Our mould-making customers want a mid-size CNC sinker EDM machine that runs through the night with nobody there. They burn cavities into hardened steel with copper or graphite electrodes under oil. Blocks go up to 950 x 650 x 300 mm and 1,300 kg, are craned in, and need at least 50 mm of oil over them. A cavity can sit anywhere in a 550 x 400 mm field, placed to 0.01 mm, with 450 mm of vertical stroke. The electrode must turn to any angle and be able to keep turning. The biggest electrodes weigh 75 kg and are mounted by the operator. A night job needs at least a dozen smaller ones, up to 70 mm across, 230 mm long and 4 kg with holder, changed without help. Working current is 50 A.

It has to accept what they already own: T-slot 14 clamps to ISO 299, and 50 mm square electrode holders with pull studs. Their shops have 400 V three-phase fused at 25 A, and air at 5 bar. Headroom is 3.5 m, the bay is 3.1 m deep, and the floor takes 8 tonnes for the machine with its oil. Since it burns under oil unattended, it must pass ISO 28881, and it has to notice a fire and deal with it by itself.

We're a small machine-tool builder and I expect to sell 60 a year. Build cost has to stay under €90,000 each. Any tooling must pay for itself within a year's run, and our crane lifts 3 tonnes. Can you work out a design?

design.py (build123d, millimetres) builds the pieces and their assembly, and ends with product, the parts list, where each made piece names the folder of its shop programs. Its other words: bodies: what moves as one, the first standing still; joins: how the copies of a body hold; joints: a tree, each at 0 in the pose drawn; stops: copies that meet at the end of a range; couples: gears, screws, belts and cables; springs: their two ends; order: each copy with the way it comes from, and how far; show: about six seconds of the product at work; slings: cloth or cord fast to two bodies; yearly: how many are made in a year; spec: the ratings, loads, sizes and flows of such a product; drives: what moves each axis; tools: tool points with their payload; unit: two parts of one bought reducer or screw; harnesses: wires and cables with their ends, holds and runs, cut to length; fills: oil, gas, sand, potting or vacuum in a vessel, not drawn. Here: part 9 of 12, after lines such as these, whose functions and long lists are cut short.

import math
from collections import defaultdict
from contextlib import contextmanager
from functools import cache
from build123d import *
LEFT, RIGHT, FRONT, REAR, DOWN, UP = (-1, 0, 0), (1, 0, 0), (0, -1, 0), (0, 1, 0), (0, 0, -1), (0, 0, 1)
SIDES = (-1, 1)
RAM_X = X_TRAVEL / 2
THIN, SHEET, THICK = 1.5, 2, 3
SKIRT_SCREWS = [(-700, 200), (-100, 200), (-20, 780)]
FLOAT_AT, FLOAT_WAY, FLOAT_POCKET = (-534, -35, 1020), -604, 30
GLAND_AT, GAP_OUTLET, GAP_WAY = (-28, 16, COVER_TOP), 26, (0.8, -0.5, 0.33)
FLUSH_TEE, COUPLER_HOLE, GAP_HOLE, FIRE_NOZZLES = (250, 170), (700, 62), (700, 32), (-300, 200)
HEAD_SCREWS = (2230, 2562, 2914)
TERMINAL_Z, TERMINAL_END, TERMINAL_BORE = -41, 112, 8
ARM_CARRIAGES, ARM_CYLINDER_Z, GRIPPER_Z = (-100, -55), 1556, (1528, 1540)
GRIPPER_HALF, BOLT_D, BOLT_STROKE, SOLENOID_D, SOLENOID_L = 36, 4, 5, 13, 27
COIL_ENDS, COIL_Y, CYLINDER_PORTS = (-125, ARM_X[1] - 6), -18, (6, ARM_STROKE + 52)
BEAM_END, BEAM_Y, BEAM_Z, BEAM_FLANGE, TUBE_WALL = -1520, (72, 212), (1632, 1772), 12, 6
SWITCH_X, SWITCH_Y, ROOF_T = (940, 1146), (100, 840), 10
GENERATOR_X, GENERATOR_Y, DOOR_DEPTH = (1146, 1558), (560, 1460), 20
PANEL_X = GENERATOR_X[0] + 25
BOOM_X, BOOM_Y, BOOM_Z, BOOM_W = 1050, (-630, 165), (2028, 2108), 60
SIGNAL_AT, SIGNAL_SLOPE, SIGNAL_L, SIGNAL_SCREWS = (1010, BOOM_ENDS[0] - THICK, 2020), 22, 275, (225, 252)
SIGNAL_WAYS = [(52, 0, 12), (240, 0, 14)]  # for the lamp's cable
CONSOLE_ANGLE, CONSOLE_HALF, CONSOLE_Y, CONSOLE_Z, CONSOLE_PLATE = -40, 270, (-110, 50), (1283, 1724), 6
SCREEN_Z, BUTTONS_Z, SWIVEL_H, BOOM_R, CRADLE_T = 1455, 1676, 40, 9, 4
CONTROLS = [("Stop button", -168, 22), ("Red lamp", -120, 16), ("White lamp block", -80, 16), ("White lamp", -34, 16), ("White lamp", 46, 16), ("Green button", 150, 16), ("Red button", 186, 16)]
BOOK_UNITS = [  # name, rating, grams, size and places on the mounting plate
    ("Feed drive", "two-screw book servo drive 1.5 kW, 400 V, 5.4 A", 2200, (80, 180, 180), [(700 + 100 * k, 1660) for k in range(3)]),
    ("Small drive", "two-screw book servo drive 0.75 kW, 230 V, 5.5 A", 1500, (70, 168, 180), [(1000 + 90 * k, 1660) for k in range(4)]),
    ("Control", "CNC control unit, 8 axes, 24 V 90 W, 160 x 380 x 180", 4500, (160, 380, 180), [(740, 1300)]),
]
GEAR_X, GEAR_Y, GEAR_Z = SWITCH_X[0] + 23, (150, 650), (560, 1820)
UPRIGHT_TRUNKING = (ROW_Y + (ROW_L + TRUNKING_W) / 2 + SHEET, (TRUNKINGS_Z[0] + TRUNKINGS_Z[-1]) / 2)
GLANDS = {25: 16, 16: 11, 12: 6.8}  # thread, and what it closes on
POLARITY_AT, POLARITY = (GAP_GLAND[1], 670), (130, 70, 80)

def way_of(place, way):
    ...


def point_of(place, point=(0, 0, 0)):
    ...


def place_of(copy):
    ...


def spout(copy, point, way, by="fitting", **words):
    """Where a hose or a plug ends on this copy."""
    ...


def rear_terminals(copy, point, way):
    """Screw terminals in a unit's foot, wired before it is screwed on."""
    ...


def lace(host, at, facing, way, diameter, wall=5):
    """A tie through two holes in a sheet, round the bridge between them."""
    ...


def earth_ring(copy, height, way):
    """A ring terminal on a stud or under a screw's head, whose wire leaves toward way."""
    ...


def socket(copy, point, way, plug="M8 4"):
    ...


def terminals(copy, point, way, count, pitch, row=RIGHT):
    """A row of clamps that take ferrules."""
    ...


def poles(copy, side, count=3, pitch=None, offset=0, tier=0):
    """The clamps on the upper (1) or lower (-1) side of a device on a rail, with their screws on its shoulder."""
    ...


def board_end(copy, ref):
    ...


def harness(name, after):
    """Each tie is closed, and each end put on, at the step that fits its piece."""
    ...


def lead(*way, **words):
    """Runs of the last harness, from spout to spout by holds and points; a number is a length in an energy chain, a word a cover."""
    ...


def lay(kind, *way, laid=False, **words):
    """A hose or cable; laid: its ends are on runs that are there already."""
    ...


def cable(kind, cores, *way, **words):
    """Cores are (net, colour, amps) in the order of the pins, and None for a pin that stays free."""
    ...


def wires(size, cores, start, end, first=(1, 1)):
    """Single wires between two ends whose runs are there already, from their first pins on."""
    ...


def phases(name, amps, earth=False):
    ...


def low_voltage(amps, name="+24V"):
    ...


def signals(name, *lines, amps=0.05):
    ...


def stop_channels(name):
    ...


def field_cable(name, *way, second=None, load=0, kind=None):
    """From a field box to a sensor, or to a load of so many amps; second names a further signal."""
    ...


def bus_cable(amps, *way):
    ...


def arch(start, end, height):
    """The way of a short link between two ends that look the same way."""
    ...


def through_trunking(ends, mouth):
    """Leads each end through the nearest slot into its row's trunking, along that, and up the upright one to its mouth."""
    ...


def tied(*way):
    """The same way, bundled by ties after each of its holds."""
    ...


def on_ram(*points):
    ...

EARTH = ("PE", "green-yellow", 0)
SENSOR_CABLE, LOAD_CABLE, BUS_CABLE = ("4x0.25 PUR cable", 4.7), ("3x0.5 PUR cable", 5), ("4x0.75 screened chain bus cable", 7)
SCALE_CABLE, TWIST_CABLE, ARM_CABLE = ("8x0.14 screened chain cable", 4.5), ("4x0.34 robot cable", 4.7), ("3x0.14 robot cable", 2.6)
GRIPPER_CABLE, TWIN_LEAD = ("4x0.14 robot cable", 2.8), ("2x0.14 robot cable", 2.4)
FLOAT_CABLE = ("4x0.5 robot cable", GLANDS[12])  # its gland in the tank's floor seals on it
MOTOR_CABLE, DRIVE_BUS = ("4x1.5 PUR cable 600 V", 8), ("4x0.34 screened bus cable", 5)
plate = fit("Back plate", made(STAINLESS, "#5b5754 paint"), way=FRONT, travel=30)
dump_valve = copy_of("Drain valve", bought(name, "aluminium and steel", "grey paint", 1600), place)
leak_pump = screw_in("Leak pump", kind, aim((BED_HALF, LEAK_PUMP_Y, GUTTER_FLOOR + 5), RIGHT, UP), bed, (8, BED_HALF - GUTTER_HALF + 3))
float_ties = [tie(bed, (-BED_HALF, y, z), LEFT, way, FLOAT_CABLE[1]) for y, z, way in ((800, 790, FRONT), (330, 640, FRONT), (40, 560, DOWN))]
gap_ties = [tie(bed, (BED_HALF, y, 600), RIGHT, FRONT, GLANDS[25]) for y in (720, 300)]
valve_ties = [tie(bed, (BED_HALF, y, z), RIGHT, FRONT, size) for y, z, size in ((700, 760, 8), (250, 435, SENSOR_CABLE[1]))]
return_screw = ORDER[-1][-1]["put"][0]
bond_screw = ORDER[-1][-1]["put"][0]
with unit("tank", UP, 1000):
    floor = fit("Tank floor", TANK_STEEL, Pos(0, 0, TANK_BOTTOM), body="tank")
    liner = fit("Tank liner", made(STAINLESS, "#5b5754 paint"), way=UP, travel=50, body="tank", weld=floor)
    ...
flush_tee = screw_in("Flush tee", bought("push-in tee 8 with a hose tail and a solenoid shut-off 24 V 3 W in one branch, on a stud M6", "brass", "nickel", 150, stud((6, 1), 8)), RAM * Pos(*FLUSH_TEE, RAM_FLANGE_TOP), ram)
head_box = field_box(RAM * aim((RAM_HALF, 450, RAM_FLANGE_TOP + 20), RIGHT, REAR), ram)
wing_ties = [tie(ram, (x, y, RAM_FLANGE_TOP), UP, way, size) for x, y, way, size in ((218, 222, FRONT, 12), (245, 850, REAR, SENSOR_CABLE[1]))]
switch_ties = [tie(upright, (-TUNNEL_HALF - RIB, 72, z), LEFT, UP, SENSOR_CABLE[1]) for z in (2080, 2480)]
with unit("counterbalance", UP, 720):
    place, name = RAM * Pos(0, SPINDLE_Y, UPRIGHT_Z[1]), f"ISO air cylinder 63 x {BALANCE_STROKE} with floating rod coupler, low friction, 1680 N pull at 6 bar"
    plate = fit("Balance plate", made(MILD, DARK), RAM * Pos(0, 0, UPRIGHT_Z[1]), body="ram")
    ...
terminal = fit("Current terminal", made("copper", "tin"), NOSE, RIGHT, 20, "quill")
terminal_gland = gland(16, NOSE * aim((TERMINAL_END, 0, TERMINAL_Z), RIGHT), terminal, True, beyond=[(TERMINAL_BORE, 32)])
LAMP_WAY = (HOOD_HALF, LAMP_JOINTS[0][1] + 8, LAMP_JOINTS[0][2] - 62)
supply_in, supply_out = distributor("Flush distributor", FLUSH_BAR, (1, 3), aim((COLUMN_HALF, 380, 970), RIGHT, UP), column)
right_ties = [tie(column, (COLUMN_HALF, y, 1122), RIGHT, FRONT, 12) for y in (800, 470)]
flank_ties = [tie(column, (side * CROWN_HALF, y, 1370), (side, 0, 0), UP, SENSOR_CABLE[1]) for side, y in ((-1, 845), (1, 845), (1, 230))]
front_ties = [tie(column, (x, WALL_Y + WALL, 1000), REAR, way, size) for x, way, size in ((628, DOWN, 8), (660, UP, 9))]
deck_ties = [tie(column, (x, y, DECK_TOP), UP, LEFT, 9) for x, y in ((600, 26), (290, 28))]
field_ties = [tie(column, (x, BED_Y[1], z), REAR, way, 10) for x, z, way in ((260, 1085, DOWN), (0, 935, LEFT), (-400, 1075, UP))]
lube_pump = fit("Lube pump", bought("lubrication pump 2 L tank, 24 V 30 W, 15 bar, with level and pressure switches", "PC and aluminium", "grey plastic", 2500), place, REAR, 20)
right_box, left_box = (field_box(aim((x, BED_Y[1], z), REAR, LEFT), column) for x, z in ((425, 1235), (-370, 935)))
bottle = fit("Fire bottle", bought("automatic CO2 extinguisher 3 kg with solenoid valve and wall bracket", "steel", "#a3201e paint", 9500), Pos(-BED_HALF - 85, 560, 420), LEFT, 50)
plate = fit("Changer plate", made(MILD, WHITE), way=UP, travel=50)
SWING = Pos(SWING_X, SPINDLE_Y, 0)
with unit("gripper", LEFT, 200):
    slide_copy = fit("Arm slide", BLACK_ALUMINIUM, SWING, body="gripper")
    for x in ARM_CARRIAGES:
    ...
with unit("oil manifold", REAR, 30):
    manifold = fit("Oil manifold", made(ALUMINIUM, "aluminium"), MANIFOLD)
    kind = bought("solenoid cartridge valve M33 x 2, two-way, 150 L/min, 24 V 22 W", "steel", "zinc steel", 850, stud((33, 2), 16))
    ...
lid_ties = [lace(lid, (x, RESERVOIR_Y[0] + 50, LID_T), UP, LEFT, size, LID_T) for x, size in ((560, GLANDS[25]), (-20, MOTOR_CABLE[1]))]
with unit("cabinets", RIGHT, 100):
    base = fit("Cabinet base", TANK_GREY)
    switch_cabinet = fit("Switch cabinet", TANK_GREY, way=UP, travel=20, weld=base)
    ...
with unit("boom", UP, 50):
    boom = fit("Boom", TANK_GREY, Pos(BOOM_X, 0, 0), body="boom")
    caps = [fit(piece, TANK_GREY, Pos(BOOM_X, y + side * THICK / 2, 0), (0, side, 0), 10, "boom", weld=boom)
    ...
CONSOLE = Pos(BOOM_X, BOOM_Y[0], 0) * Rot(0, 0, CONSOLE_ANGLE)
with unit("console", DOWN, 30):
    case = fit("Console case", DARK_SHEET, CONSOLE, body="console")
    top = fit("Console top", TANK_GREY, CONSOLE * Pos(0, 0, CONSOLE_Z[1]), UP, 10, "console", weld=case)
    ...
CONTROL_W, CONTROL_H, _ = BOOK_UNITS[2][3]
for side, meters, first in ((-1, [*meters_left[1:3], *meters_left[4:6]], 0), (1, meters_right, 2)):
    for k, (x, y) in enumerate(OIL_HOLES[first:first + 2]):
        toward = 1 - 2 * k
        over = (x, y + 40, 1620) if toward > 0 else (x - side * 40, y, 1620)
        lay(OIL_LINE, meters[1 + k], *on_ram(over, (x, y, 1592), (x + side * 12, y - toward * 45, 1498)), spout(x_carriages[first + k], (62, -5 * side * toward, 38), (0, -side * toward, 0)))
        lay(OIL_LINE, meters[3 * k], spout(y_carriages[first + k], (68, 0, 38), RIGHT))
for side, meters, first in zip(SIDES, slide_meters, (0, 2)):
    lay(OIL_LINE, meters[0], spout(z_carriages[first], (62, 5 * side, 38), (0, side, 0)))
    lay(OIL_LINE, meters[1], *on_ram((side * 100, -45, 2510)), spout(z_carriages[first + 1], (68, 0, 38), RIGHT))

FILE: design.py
to_fork = (spout("Gripper-1", (COIL_ENDS[0], COIL_Y, GRIPPER_Z[1]), UP, "M5 4"), point_of(SWING, (COIL_ENDS[0] - 22, COIL_Y, GRIPPER_Z[1] + 44)),
           lace("Gripper-1", (COIL_ENDS[0] - 100, 8, GRIPPER_Z[1]), UP, LEFT, 5, GRIPPER_Z[1] - GRIPPER_Z[0]))
cable(TWIN_LEAD, [("+24V", "brown", 0.05), None, None, ("Holder in gripper", "black", 0.05)], *to_fork, spout("Gripper sensor-1", (13, 0, 2), RIGHT, "lead"))
cable(TWIN_LEAD, [None, ("Gripper release", "white", 0.17), ("0V", "blue", 0.17)], *to_fork, point_of(SWING, (-268, 34, GRIPPER_Z[1] + 3)),
      spout(solenoid, (SOLENOID_D / 2, 0, SOLENOID_L - 8), RIGHT, "lead"))

harness("Head sensors", "Field box-1")
limits = [spout(f"Limit switch-{k}", (0, 0, 12), UP, "lead") for k in range(1, 7)]
to_front = (*on_ram((284, 360, 1702), (240, 290, 1706)), wing_ties[0])
across_head = (*to_front, *on_ram((212, 147, 1710), (173, 107, 1735), (90, 72, 1737), (-72, 68, 1737), (-103, 68, 1757)))
field_cable("Work lamp", head_box[2], *to_front, *on_ram((210, 140, 1712), (187, 110, 1742), (195, 70, 1800)), rear_terminals("Lamp base-1", LAMP_WAY, LEFT), load=2.9)
field_cable("Z lower limit", head_box[3], *across_head, *on_ram((-120, 66, 1838)), limits[4])
field_cable("Z upper limit", head_box[4], *across_head, switch_ties[0], *on_ram((-104, 70, HEAD_SCREWS[0])), switch_ties[1], *on_ram((-104, 70, HEAD_SCREWS[1]), (-125, 64, 2700)), limits[5])
field_cable("Spindle flushing", head_box[5], *on_ram((296, 380, 1712), (296, 215, 1708)), spout(flush_tee, (20, 8.5, 17), REAR, "lead"), load=0.13)
field_cable("Y front limit", head_box[7], *on_ram((306, 545, 1706), (322, 665, 1675)), limits[2])
field_cable("Y rear limit", head_box[8], *on_ram((285, 560, 1712)), wing_ties[1], *on_ram((265, 1120, 1702), (322, 1215, 1675)), limits[3])

harness("Column sensors, right", "Field box-2")
to_right = ((520, 945, 1185), (612, 895, 1125), right_ties[0])
field_cable("X right limit", right_box[1], *to_right, (650, 750, 1160), (812, 840, 1290), flank_ties[1], (812, 852, 1450), (780, 860, 1464), (660, 860, 1455), limits[1])
field_cable("Flame right", right_box[2], *to_right, right_ties[1], (660, 330, 1175), (812, 235, 1290), flank_ties[2], (800, 150, 1470), spout("Flame sensor right-1", (82, 0, 30), REAR, "screw"))
post_lace = lace("Switch post-1", (704, SKIRT_SCREWS[1][0] - 20 - THICK, 600), FRONT, DOWN, SENSOR_CABLE[1])
to_skirt = (*to_right, right_ties[1], (612, 120, 1105), front_ties[0], (668, 60, 905), (700, 52, 850), (700, -60, 835), (712, -132, 825))
field_cable("Tank down", right_box[3], *to_skirt, post_lace, (714, -136, 520), (718, -140, 420), (714, -141, 378), spout("Tank switch-1", (0, 0, 12), UP, "lead"))
field_cable("Tank up", right_box[4], *to_skirt, spout("Tank switch-2", (0, 0, 12), UP, "lead"))
to_manifold = ((335, 965, 1200), field_ties[0])
field_cable("Fill valve", right_box[8], *to_manifold, (235, 925, 1010), (120, 925, 900), spout("Oil valve-1", (42, 0, 42), RIGHT, "M12 4"), load=0.9)
field_cable("Flushing", right_box[7], *to_manifold, (250, 930, 1010), (180, 922, 925), socket(flush_solenoid, (0, 0, 52), UP), load=0.2)
to_flank = ((520, 945, 1185), (600, 935, 900), (672, 895, 775), valve_ties[0])
field_cable("Drain valve shut", right_box[5], *to_flank, (690, 480, 745), socket(dump_valve, (0, -35, 60), FRONT), second="Drain valve open", load=0.85)

field_cable("Leak pump", right_box[6], *to_flank, (690, 560, 720), (690, 470, 560), *valve_ties[1:], (690, -20, 370), socket(leak_pump, (16, 0, 38), RIGHT), load=0.75)

harness("Column sensors, left", "Field box-2")
bus_cable(2.5, right_box[-1], (290, 995, 1205), (130, 935, 1010), field_ties[1], (-185, 945, 935), (-240, 995, 935), left_box[0])
to_air = ((-345, 965, 985), field_ties[2])
field_cable("Lube pump", left_box[1], *to_air, (-370, 960, 1165), (-392, 975, 1235), socket(lube_pump, (-85, 90, 210), LEFT), second="Lube low", load=1.25)
field_cable("Chuck release", left_box[2], *to_air, (-368, 905, 1170), (-365, 930, 1310), (-315, 925, 1372), spout("Chuck valves-1", (-21, 40, 8), LEFT, "lead"), second="Chuck blast", load=0.05)
field_cable("Air pressure", left_box[3], *to_air, (-450, 945, 1160), socket("Air service unit-1", (20, 64, -15), DOWN))
field_cable("X left limit", left_box[7], (-470, 955, 990), (-625, 890, 1120), (-812, 845, 1290), flank_ties[0], (-812, 852, 1450), (-780, 860, 1464), (-660, 860, 1455), limits[0])

harness("Bed sensors", "Field box-2")
to_bed = ((-440, 962, 890), (-655, 895, 795), float_ties[0])
field_cable("Fire valve", left_box[5], *to_bed, socket(bottle, (0, 45, 423), REAR), load=0.8)
field_cable("Oil level", left_box[6], *to_bed, (-666, 680, 690), (-666, 560, 645), *float_ties[1:], (-668, 38, 370), (-659, -8, 320), (-648, -53, 370), float_gland,
            (FLOAT_WAY - 8, FLOAT_AT[1], 880), *[(FLOAT_WAY, FLOAT_AT[1], z) for z in (965, 1000, 1028)], (-582, FLOAT_AT[1], 1047), spout("Float switch-1", (-5, 0, 24), LEFT, "lead"),
            second="Oil temperature", kind=FLOAT_CABLE)

harness("Switchgear", strip)
line, load = (terminals(switch_block, (0, side * 32, -62), (0, side, 0), 4, 14) for side in SIDES)
to_chiller, to_pump_1, to_pump_2, to_transformer, to_drives, to_pendant = ([poles(strip, side, count, pitch, offset) for side in SIDES] for count, pitch, offset in (
    (4, 8, -71), (4, 8, -26), (4, 8, 26), (4, 8, 78), (4, 8, 123), (8, 5, -120)))
(chiller_out, chiller_in), (supply_out, supply_in), (transformer_out, transformer_in), (drives_out, drives_in), first, second, pump_1, pump_2 = (
    [poles(device, side) for side in SIDES] for device in (chiller_breaker, supply_breaker, transformer_breaker, drive_breaker, *contactors, *starters))
coils = [poles(device, -1, 4, tier=1) for device in (*contactors, *starters)]
mains_in, dc_out, dc_in = poles(power_supply, 1, 4, 9), poles(power_supply, -1, 2, 9), poles(fuses, -1, 2, 9)
channels = [poles(fuses, 1, count, 6, offset, tier) for count, tier, offset in ((2, 0, -10), (4, 1, 0), (2, 0, 10))]
relay_rows = [poles(relay, side, 4, 5, offset, tier) for side in SIDES for tier in (0, 1) for offset in (-11, 11)]
mouth = lace(gear_plate, (GEAR_X, UPRIGHT_TRUNKING[0], 1790), RIGHT, UP, 18)
through_trunking([load, *[row[1] for row in (to_chiller, to_pump_1, to_pump_2, to_transformer, to_drives, to_pendant)], chiller_out, chiller_in, supply_out, supply_in,
                  transformer_out, transformer_in, drives_out, drives_in, *first, *second, *pump_1, *pump_2, *coils, mains_in, dc_out, dc_in, *channels, *relay_rows[:3], *relay_rows[4:]], mouth)
for size, name, amps, *chain in (
        (6, "", 18, load, pump_1[1], pump_2[1], chiller_in, supply_in, first[1]), (6, "K1", 12, first[0], second[0]), (6, "K2", 12, second[1], transformer_in, drives_in),
        (4, "Transformer", 12, transformer_out, to_transformer[1]), (2.5, "Drives", 8, drives_out, to_drives[1]), (1.5, "Chiller", 4, chiller_out, to_chiller[1]),
        (1.5, "Pump 1", 1.8, pump_1[0], to_pump_1[1]), (1.5, "Pump 2", 1.8, pump_2[0], to_pump_2[1]), (1.5, "Supply", 1, supply_out, mains_in)):
    for start, end in zip(chain, chain[1:]):
        wires(size, phases(name, amps), start, end)
wires(6, [EARTH], load, to_chiller[1], (4, 4))  # the strip's earth terminals are joined by its rail
wires(1.5, [EARTH], to_pump_1[1], mains_in, (4, 4))
wires(4, low_voltage(16), dc_out, dc_in)
wires(0.75, low_voltage(0.6), channels[0], relay_rows[4])
for k, (coil, row) in enumerate(zip(coils, relay_rows[5:7]), 1):
    wires(0.75, [(f"K{k} {pin}", "blue", 0.25) for pin in ("A1", "A2", "21", "22")], row, coil)
control_laces = [lace("Mounting plate-1", (PANEL_X, 645, z), RIGHT, way, 19) for z, way in ((1790, DOWN), (1540, (0, -1, -4)))]
to_control = (mouth, "ties", (1030, 590, 1880), (GENERATOR_X[0], 655, 1875), control_laces[0], "ties", control_laces[1])
plugs = [socket("Control-1", (90, -CONTROL_W / 2, 110 - 24 * k), FRONT, plug) for k, plug in enumerate(("M12 power", "M8 4", "M8 4", "M8 4", "M8 4", "M8 4", "M12 8"))]
for plug in plugs:
    lead(*to_control, (1222, 584, plug["at"][2] + 45), plug)
cable(("4x1.5 cable", 7.5), low_voltage(4.2) + low_voltage(6.8, "+24V field"), channels[1], plugs[0], laid=True)
for k in (1, 2):
    cable(SENSOR_CABLE, signals(f"Pump {k}", "run", "run return", "tripped", "tripped return", amps=0.2), coils[1 + k], plugs[k], laid=True)
cable(SENSOR_CABLE, signals("Safety", "reset", "reset return", "ready", "ready return"), relay_rows[7], plugs[3], laid=True)
PENDANT_CORES = [*low_voltage(0.2), *signals("Pendant", "A", "B"), *[(net, colour, 0.05) for (net, *_), colour in zip(stop_channels("Pendant stop"), ("green", "yellow", "grey", "pink"))]]
cable(SENSOR_CABLE, PENDANT_CORES[:4], to_pendant[1], plugs[4], laid=True)
wires(0.75, PENDANT_CORES[4:], to_pendant[1], relay_rows[0], (5, 1))
door_contacts = spout(door_switch, (0, 0, 24), UP, "lead")
lead(mouth, (1020, 610, 1890), (GENERATOR_X[0], 700, 1900), door_contacts)
cable(SENSOR_CABLE, stop_channels("Door"), relay_rows[1], door_contacts, laid=True)
boom_laces = [lace(boom, (0, y, BOOM_Z[1] - TUBE_WALL), DOWN, FRONT, 13, TUBE_WALL) for y in (BOOM_Y[1] - 110, BOOM_Y[0] + 110)]
console_lace = lace("Console top-1", (-110, 0, -CONSOLE_PLATE), DOWN, LEFT, 12, CONSOLE_PLATE)
to_boom = (mouth, (990, 470, 1870), (1030, 260, 1860), (BOOM_X, BOOM_Y[1], 1960), (BOOM_X, BOOM_Y[1], BOOM_Z[0]), boom_laces[0], "ties", boom_laces[1])
to_console = (*to_boom, *[(BOOM_X, BOOM_Y[0], z) for z in (BOOM_Z[0], 1960, 1760)], point_of(CONSOLE, (-40, 0, 1700)), console_lace)
stop_contacts, lamp_lead = spout("Stop button-1", (0, 0, -47), DOWN, "ferrule", pitch=4), rear_terminals("Signal lamp-1", point_of(Rot(0, -SIGNAL_SLOPE, 0), SIGNAL_WAYS[1]), FRONT)
screen_power, screen_link = (socket(screen, (x, 45, 100), REAR, plug) for x, plug in ((-150, "M8 4"), (-180, "M12 8")))
lead(*to_console, point_of(CONSOLE, (-160, -15, 1692)), stop_contacts)
for plug, x in ((screen_power, -165), (screen_link, -190)):
    lead(*to_console, point_of(CONSOLE, (x, 15, 1630)), plug)
lead(*to_boom, *[point_of(SIGNAL, point) for point in ((52, 20, 12), (52, -4, 12), (75, -23, 14), (145, -22, 14), (215, -22, 14))], lamp_lead)
cable(TWIST_CABLE, stop_channels("Console stop"), relay_rows[2], stop_contacts, laid=True)
cable(TWIST_CABLE, low_voltage(1.6), channels[2], screen_power, laid=True)
cable(TWIST_CABLE, low_voltage(0.35, "Signal lamp"), plugs[5], lamp_lead, laid=True)
lay(("Cat6 robot cable", 6), plugs[6], screen_link, laid=True)

harness("Console keys", "Red button-1")
for k, (piece, x, _) in enumerate(CONTROLS[1:], 1):
    copy, lines = f"{piece}-{[row[0] for row in CONTROLS[:k + 1]].count(piece)}", ("lamp", "lamp return", "13", "14")[:4 if "button" in piece else 2]
    cable((f"{len(lines)}x0.14 cable", 3.4), signals(f"Key {k}", *lines), socket(screen, (x, 36, 145), UP), point_of(CONSOLE, (x, CONSOLE_Y[0] + 46, BUTTONS_Z - 14)),
          spout(copy, (0, 0, -28), DOWN, "solder", pitch=3))

harness("Power cables", strip)
low_laces = [lace(gear_plate, (GEAR_X, y, z), RIGHT, way, size) for y, z, way, size in (
    (380, 600, FRONT, 14), (560, 740, REAR, 14), (285, 780, DOWN, 8), (620, 670, (0, 1, -1), 12), (200, 800, DOWN, 6))]
cable(("4x6 rubber cable 600 V", 16), phases("Mains", 18, True), {"by": "open", "at": [1000, SWITCH_Y[1] + 120, 600], "out": list(FRONT)}, supply_gland, low_laces[0], (1025, 190, 700), line)
cable(("4x1 PUR cable 600 V", 6.8), phases("Chiller", 4, True), to_chiller[0], low_laces[2], (1025, 340, 600), chiller_gland, (1110, 400, 25), (1360, 450, 8), (1500, 458, 100),
      spout("Chiller-1", (-178, 40, 130), LEFT, "screw"))
for k, (row, way) in enumerate(((to_pump_1, (lid_ties[1], (-300, 990, 600), (-430, 960, 700))), (to_pump_2, ((500, 1095, 585), (570, 1195, 590), (612, 1330, 605), (595, 1430, 690)))), 1):
    cable(MOTOR_CABLE, phases(f"Pump {k}", 1.8, True), row[0], low_laces[1], pump_gland, (930, 960, 700), (720, 1045, 590), lid_ties[0], *way, spout(f"Pump-{k}", (0, -114, 182), FRONT, "screw"))
primary = terminals(transformer, (0, -235, 440), FRONT, 4, 11)
cable(("4x4 cable 600 V", 11.4), phases("Transformer", 12, True), to_transformer[0], low_laces[3], (1050, 690, 420), (GENERATOR_X[0], 680, 250), (1290, 620, 330), (1345, 640, 500), primary)
for offset, *way in ((0, low_laces[1], pump_gland, (950, 925, 752), (800, 905, 788), earth_ring(bond_screw, -1, RIGHT)),
                     (52, low_laces[3], (1050, 712, 430), (GENERATOR_X[0], 735, 265), (1192, 800, 420), poles(earth_terminal, -1, 1)),
                     (100, earth_ring(cabinet_stud, 1, UP))):  # the bed, the generator's plate and the cabinets each have their own protective wire
    lead(start := poles(strip, -1, 1, 8, offset), *way)
    wires(6, [EARTH], start, way[-1])
DRIVES = [(f"{piece}-{k}", height / 2 - 14) for piece, _, _, (_, height, _), places in BOOK_UNITS[:2] for k in range(1, len(places) + 1)]
feeds = [[terminals(copy, (100, y, top), UP, 4, 7.5) for y in (-14, 14)] for copy, top in DRIVES]
rising = [lace(gear_plate, (GEAR_X, 615, z), RIGHT, UP, 8) for z in (1050, 1420, 1790)]
cable(MOTOR_CABLE, phases("Drives", 8, True), to_drives[0], (980, 545, 905), *rising, (1030, 690, 1865), (GENERATOR_X[0], 745, 1865), (1250, 705, 1840), feeds[0][0])
for k, name, amps in ((0, "Drives", 5.4), (1, "Drives", 2.7), (3, "Servo", 1), (4, "Servo", 2), (5, "Servo", 3)):
    cable(MOTOR_CABLE, phases(name, amps, True), *arch(feeds[k][1], feeds[k + 1][0], 65))
inner_socket, outer_socket = (spout(pendant_socket, (0, 0, 12 * side), (0, 0, side), "M12 8") for side in SIDES)
cable(("8x0.25 cable", 6), PENDANT_CORES, to_pendant[0], low_laces[4], (968, 215, 560), (990, 215, 360), inner_socket)

harness("Pendant cord", "@console")
cable(("8x0.25 robot cable", 7), PENDANT_CORES, spout(pendant, (0, -17, -259), DOWN, "lead"), point_of(CONSOLE, (148, -90, 450)), (1010, -600, 200), outer_socket)

harness("Generator", "Polarity contactor-1")
plate = "Mounting plate-1"
windings = [terminals(transformer, (-25, y, 440), LEFT, count, 12, REAR) for y, count in ((-205, 3), (-155, 2), (-105, 3))]
breakers = [[poles(device, side, count) for side in SIDES] for device, count in ((generator_breaker, 3), (ignition_breaker, 2), (servo_breaker, 3))]
for winding, (inlet, _), size, cores in zip(windings, breakers, (6, 1.5, 2.5), (phases("60 V", 20), phases("200 V", 0.5)[:2], phases("230 V", 6))):
    lead(winding, "sleeve", inlet)
    wires(size, cores, winding, inlet)
across = [lace(plate, (PANEL_X, y, 775), RIGHT, REAR, 9) for y in (930, 1150)]
lead(breakers[0][1], board_end("Rectifier board-1", "J1"))
wires(6, [(f"AC{k}", colour, amps) for k, (_, colour, amps) in enumerate(phases("", 20), 1)], breakers[0][1], board_end("Rectifier board-1", "J1"))
lead(breakers[1][1], (1190, 820, 775), across[0], "ties", across[1], (1240, 1215, 765), board_end("Ignition board-1", "J1"))
wires(1.5, [("AC4", "brown", 0.5), ("AC5", "black", 0.5)], breakers[1][1], board_end("Ignition board-1", "J1"))
upward = [lace(plate, (PANEL_X, 1370, z), RIGHT, UP, 9) for z in (900, 1300, 1720)]
earth, fans = poles(earth_terminal, 1, 1), [terminals(fan, (95, 0, -30), DOWN, 3, 6, REAR) for fan in ("Filter fan-1", "Exhaust fan-1")]
lead(breakers[2][1], (1190, 850, 765), *tied(*across), (1222, 1315, 790), *tied(*upward), (1215, 1335, 1815), feeds[-1][1])
lead(earth, across[0])
lead(across[1], (1215, 1250, 740), (1262, 1385, 460), fans[0])
lead(feeds[3][0], (1290, 1100, 1850), (1285, 1340, 1840), (1275, 1385, 1745), fans[1])
wires(1.5, phases("Servo", 6), breakers[2][1], feeds[-1][1])
wires(1.5, [EARTH], earth, feeds[-1][1], (1, 4))
wires(1.5, phases("Servo", 0.15)[:2], breakers[2][1], fans[0])
wires(1.5, [EARTH], earth, fans[0], (1, 3))
wires(1.5, [*phases("Servo", 0.15)[1:], EARTH], feeds[3][0], fans[1], (2, 1))
stages = [terminals(polarity, (x, POLARITY[1] / 2, 44), REAR, 2, 12) for x in (-42, 0, 42)]
for k, (ref, height) in enumerate((("J3", 55), ("J2", 100)), 1):
    way = arch(board_end("Rectifier board-1", ref), board_end(f"Pulse board-{k}", "J1"), height)
    lead(way[0], "twisted", *way[1:])
    wires(4, [(f"BUS{k}>+80V", "red", 12), ("GND", "blue", 12)], way[0], way[-1])
for board, stage, size, amps, plus, way in (("Pulse board-1", stages[0], 6, 28, "+80V>GAP+", [(1255, 950, 760)]), ("Pulse board-2", stages[1], 6, 28, "+80V>GAP+", []),
                                            ("Ignition board-1", stages[2], 1.5, 1.2, "GAP+", [])):
    lead(board_end(board, "J2"), *way, stage)
    wires(size, [(plus, "red", amps), ("GAP-", "black", amps)], board_end(board, "J2"), stage)

harness("Control links", "Polarity contactor-1")
plugs = [socket("Control-1", (x, CONTROL_W / 2, z), REAR, plug) for x, z, plug in ((95, -155, "M8 4"), (95, -135, "M8 4"), (95, -113, "M12 8"), (60, -90, "M8 4"))]
for k in (1, 2):
    cable(DRIVE_BUS, [("PULSE", "white", 0.01), ("LEVEL", "brown", 0.01), ("COM", "blue", 0.02)], plugs[k - 1], board_end(f"Pulse board-{k}", "J3"))
cable(("6x0.14 screened cable", 4.5), [(net, colour, 0.01) for net, colour in zip(("FIRE", "GAPV", "SPARK", "COM"), ("white", "brown", "green", "blue"))],
      plugs[2], (1270, 1130, 1170), board_end("Ignition board-1", "J3"))
cable(SENSOR_CABLE, signals("Polarity", "normal", "reversed", "return", amps=0.5), plugs[3], lace(plate, (PANEL_X, 1120, 1200), RIGHT, REAR, 5),
      *[lace(plate, (PANEL_X, 1295, z), RIGHT, DOWN, 5) for z in (1060, 850)], (1178, 1280, 730), socket(polarity, (POLARITY[0] / 2, 0, 30), RIGHT))
links = [[socket(copy, (155, y, top), UP) for y in (-14, 14)] for copy, top in DRIVES]
DRIVE_CORES = [*low_voltage(3), *signals("Drive bus", "A", "B")]
cable(DRIVE_BUS, DRIVE_CORES, socket("Control-1", (155, -60, CONTROL_H / 2 - 14), UP), (1326, 645, 1590), (1326, 622, 1760), (1326, 652, 1803), links[0][0])
for left, right in zip(links, links[1:]):
    cable(DRIVE_BUS, DRIVE_CORES, *arch(left[1], right[0], 68))

harness("Gap cables", "Bed-1")
outlets = [terminals(polarity, (x, -POLARITY[1] / 2, 40), FRONT, 1, 14) for x in (-20, 20)]
work = spout(return_screw, (0, 0, -THIN), way_of(place_of(return_screw).inverse(), REAR), "ring M8", row=list(RIGHT))
inside = spout("Gap connector-1", (0, 0, -12), DOWN, "ferrule")
to_bed = (gap_gland, "sleeve", (880, 1010, 510), (700, 850, 585), gap_ties[0], "sleeve", gap_ties[1])
lead(outlets[0], *to_bed, (668, 170, 600), work)
lead(outlets[1], *to_bed, (668, 165, 680), (668, 135, 830), (672, 65, 920), front_ties[1], (690, 50, 1150), (702, 45, 1350), (*GAP_HOLE, 1420), (670, 30, 1462), deck_ties[0],
     (535, 44, 1468), (400, 62, 1474), (340, 55, 1462), deck_ties[1], (200, 22, 1465), (30, 16, 1475), inside)
wires(25, [("Work", "black", 60)], outlets[0], work)
wires(25, [("Electrode", "black", 60)], outlets[1], inside)

harness("Electrode cable", "@fascia")
cable(("1x25 extra-flexible robot cable", GLANDS[16]), [("Electrode", "black", 60)], spout("Gap connector-1", Vector(0, 0, 10) + Vector(GAP_WAY) * GAP_OUTLET, GAP_WAY, "mould"),
      (120, -90, 1530), (400, -250, 1430), (RAM_X + 245, -205, 1610), terminal_gland, spout(terminal, (99, 0, TERMINAL_Z), RIGHT, "ferrule"))

harness("Door earth", "@door")
ends = [earth_ring(frame_stud, 1, DOWN), earth_ring(door_stud, 1, UP)]
lead(ends[0], (1500, 1300, 1800), (1500, 1370, 1700), ends[1])
wires(6, [EARTH], *ends)
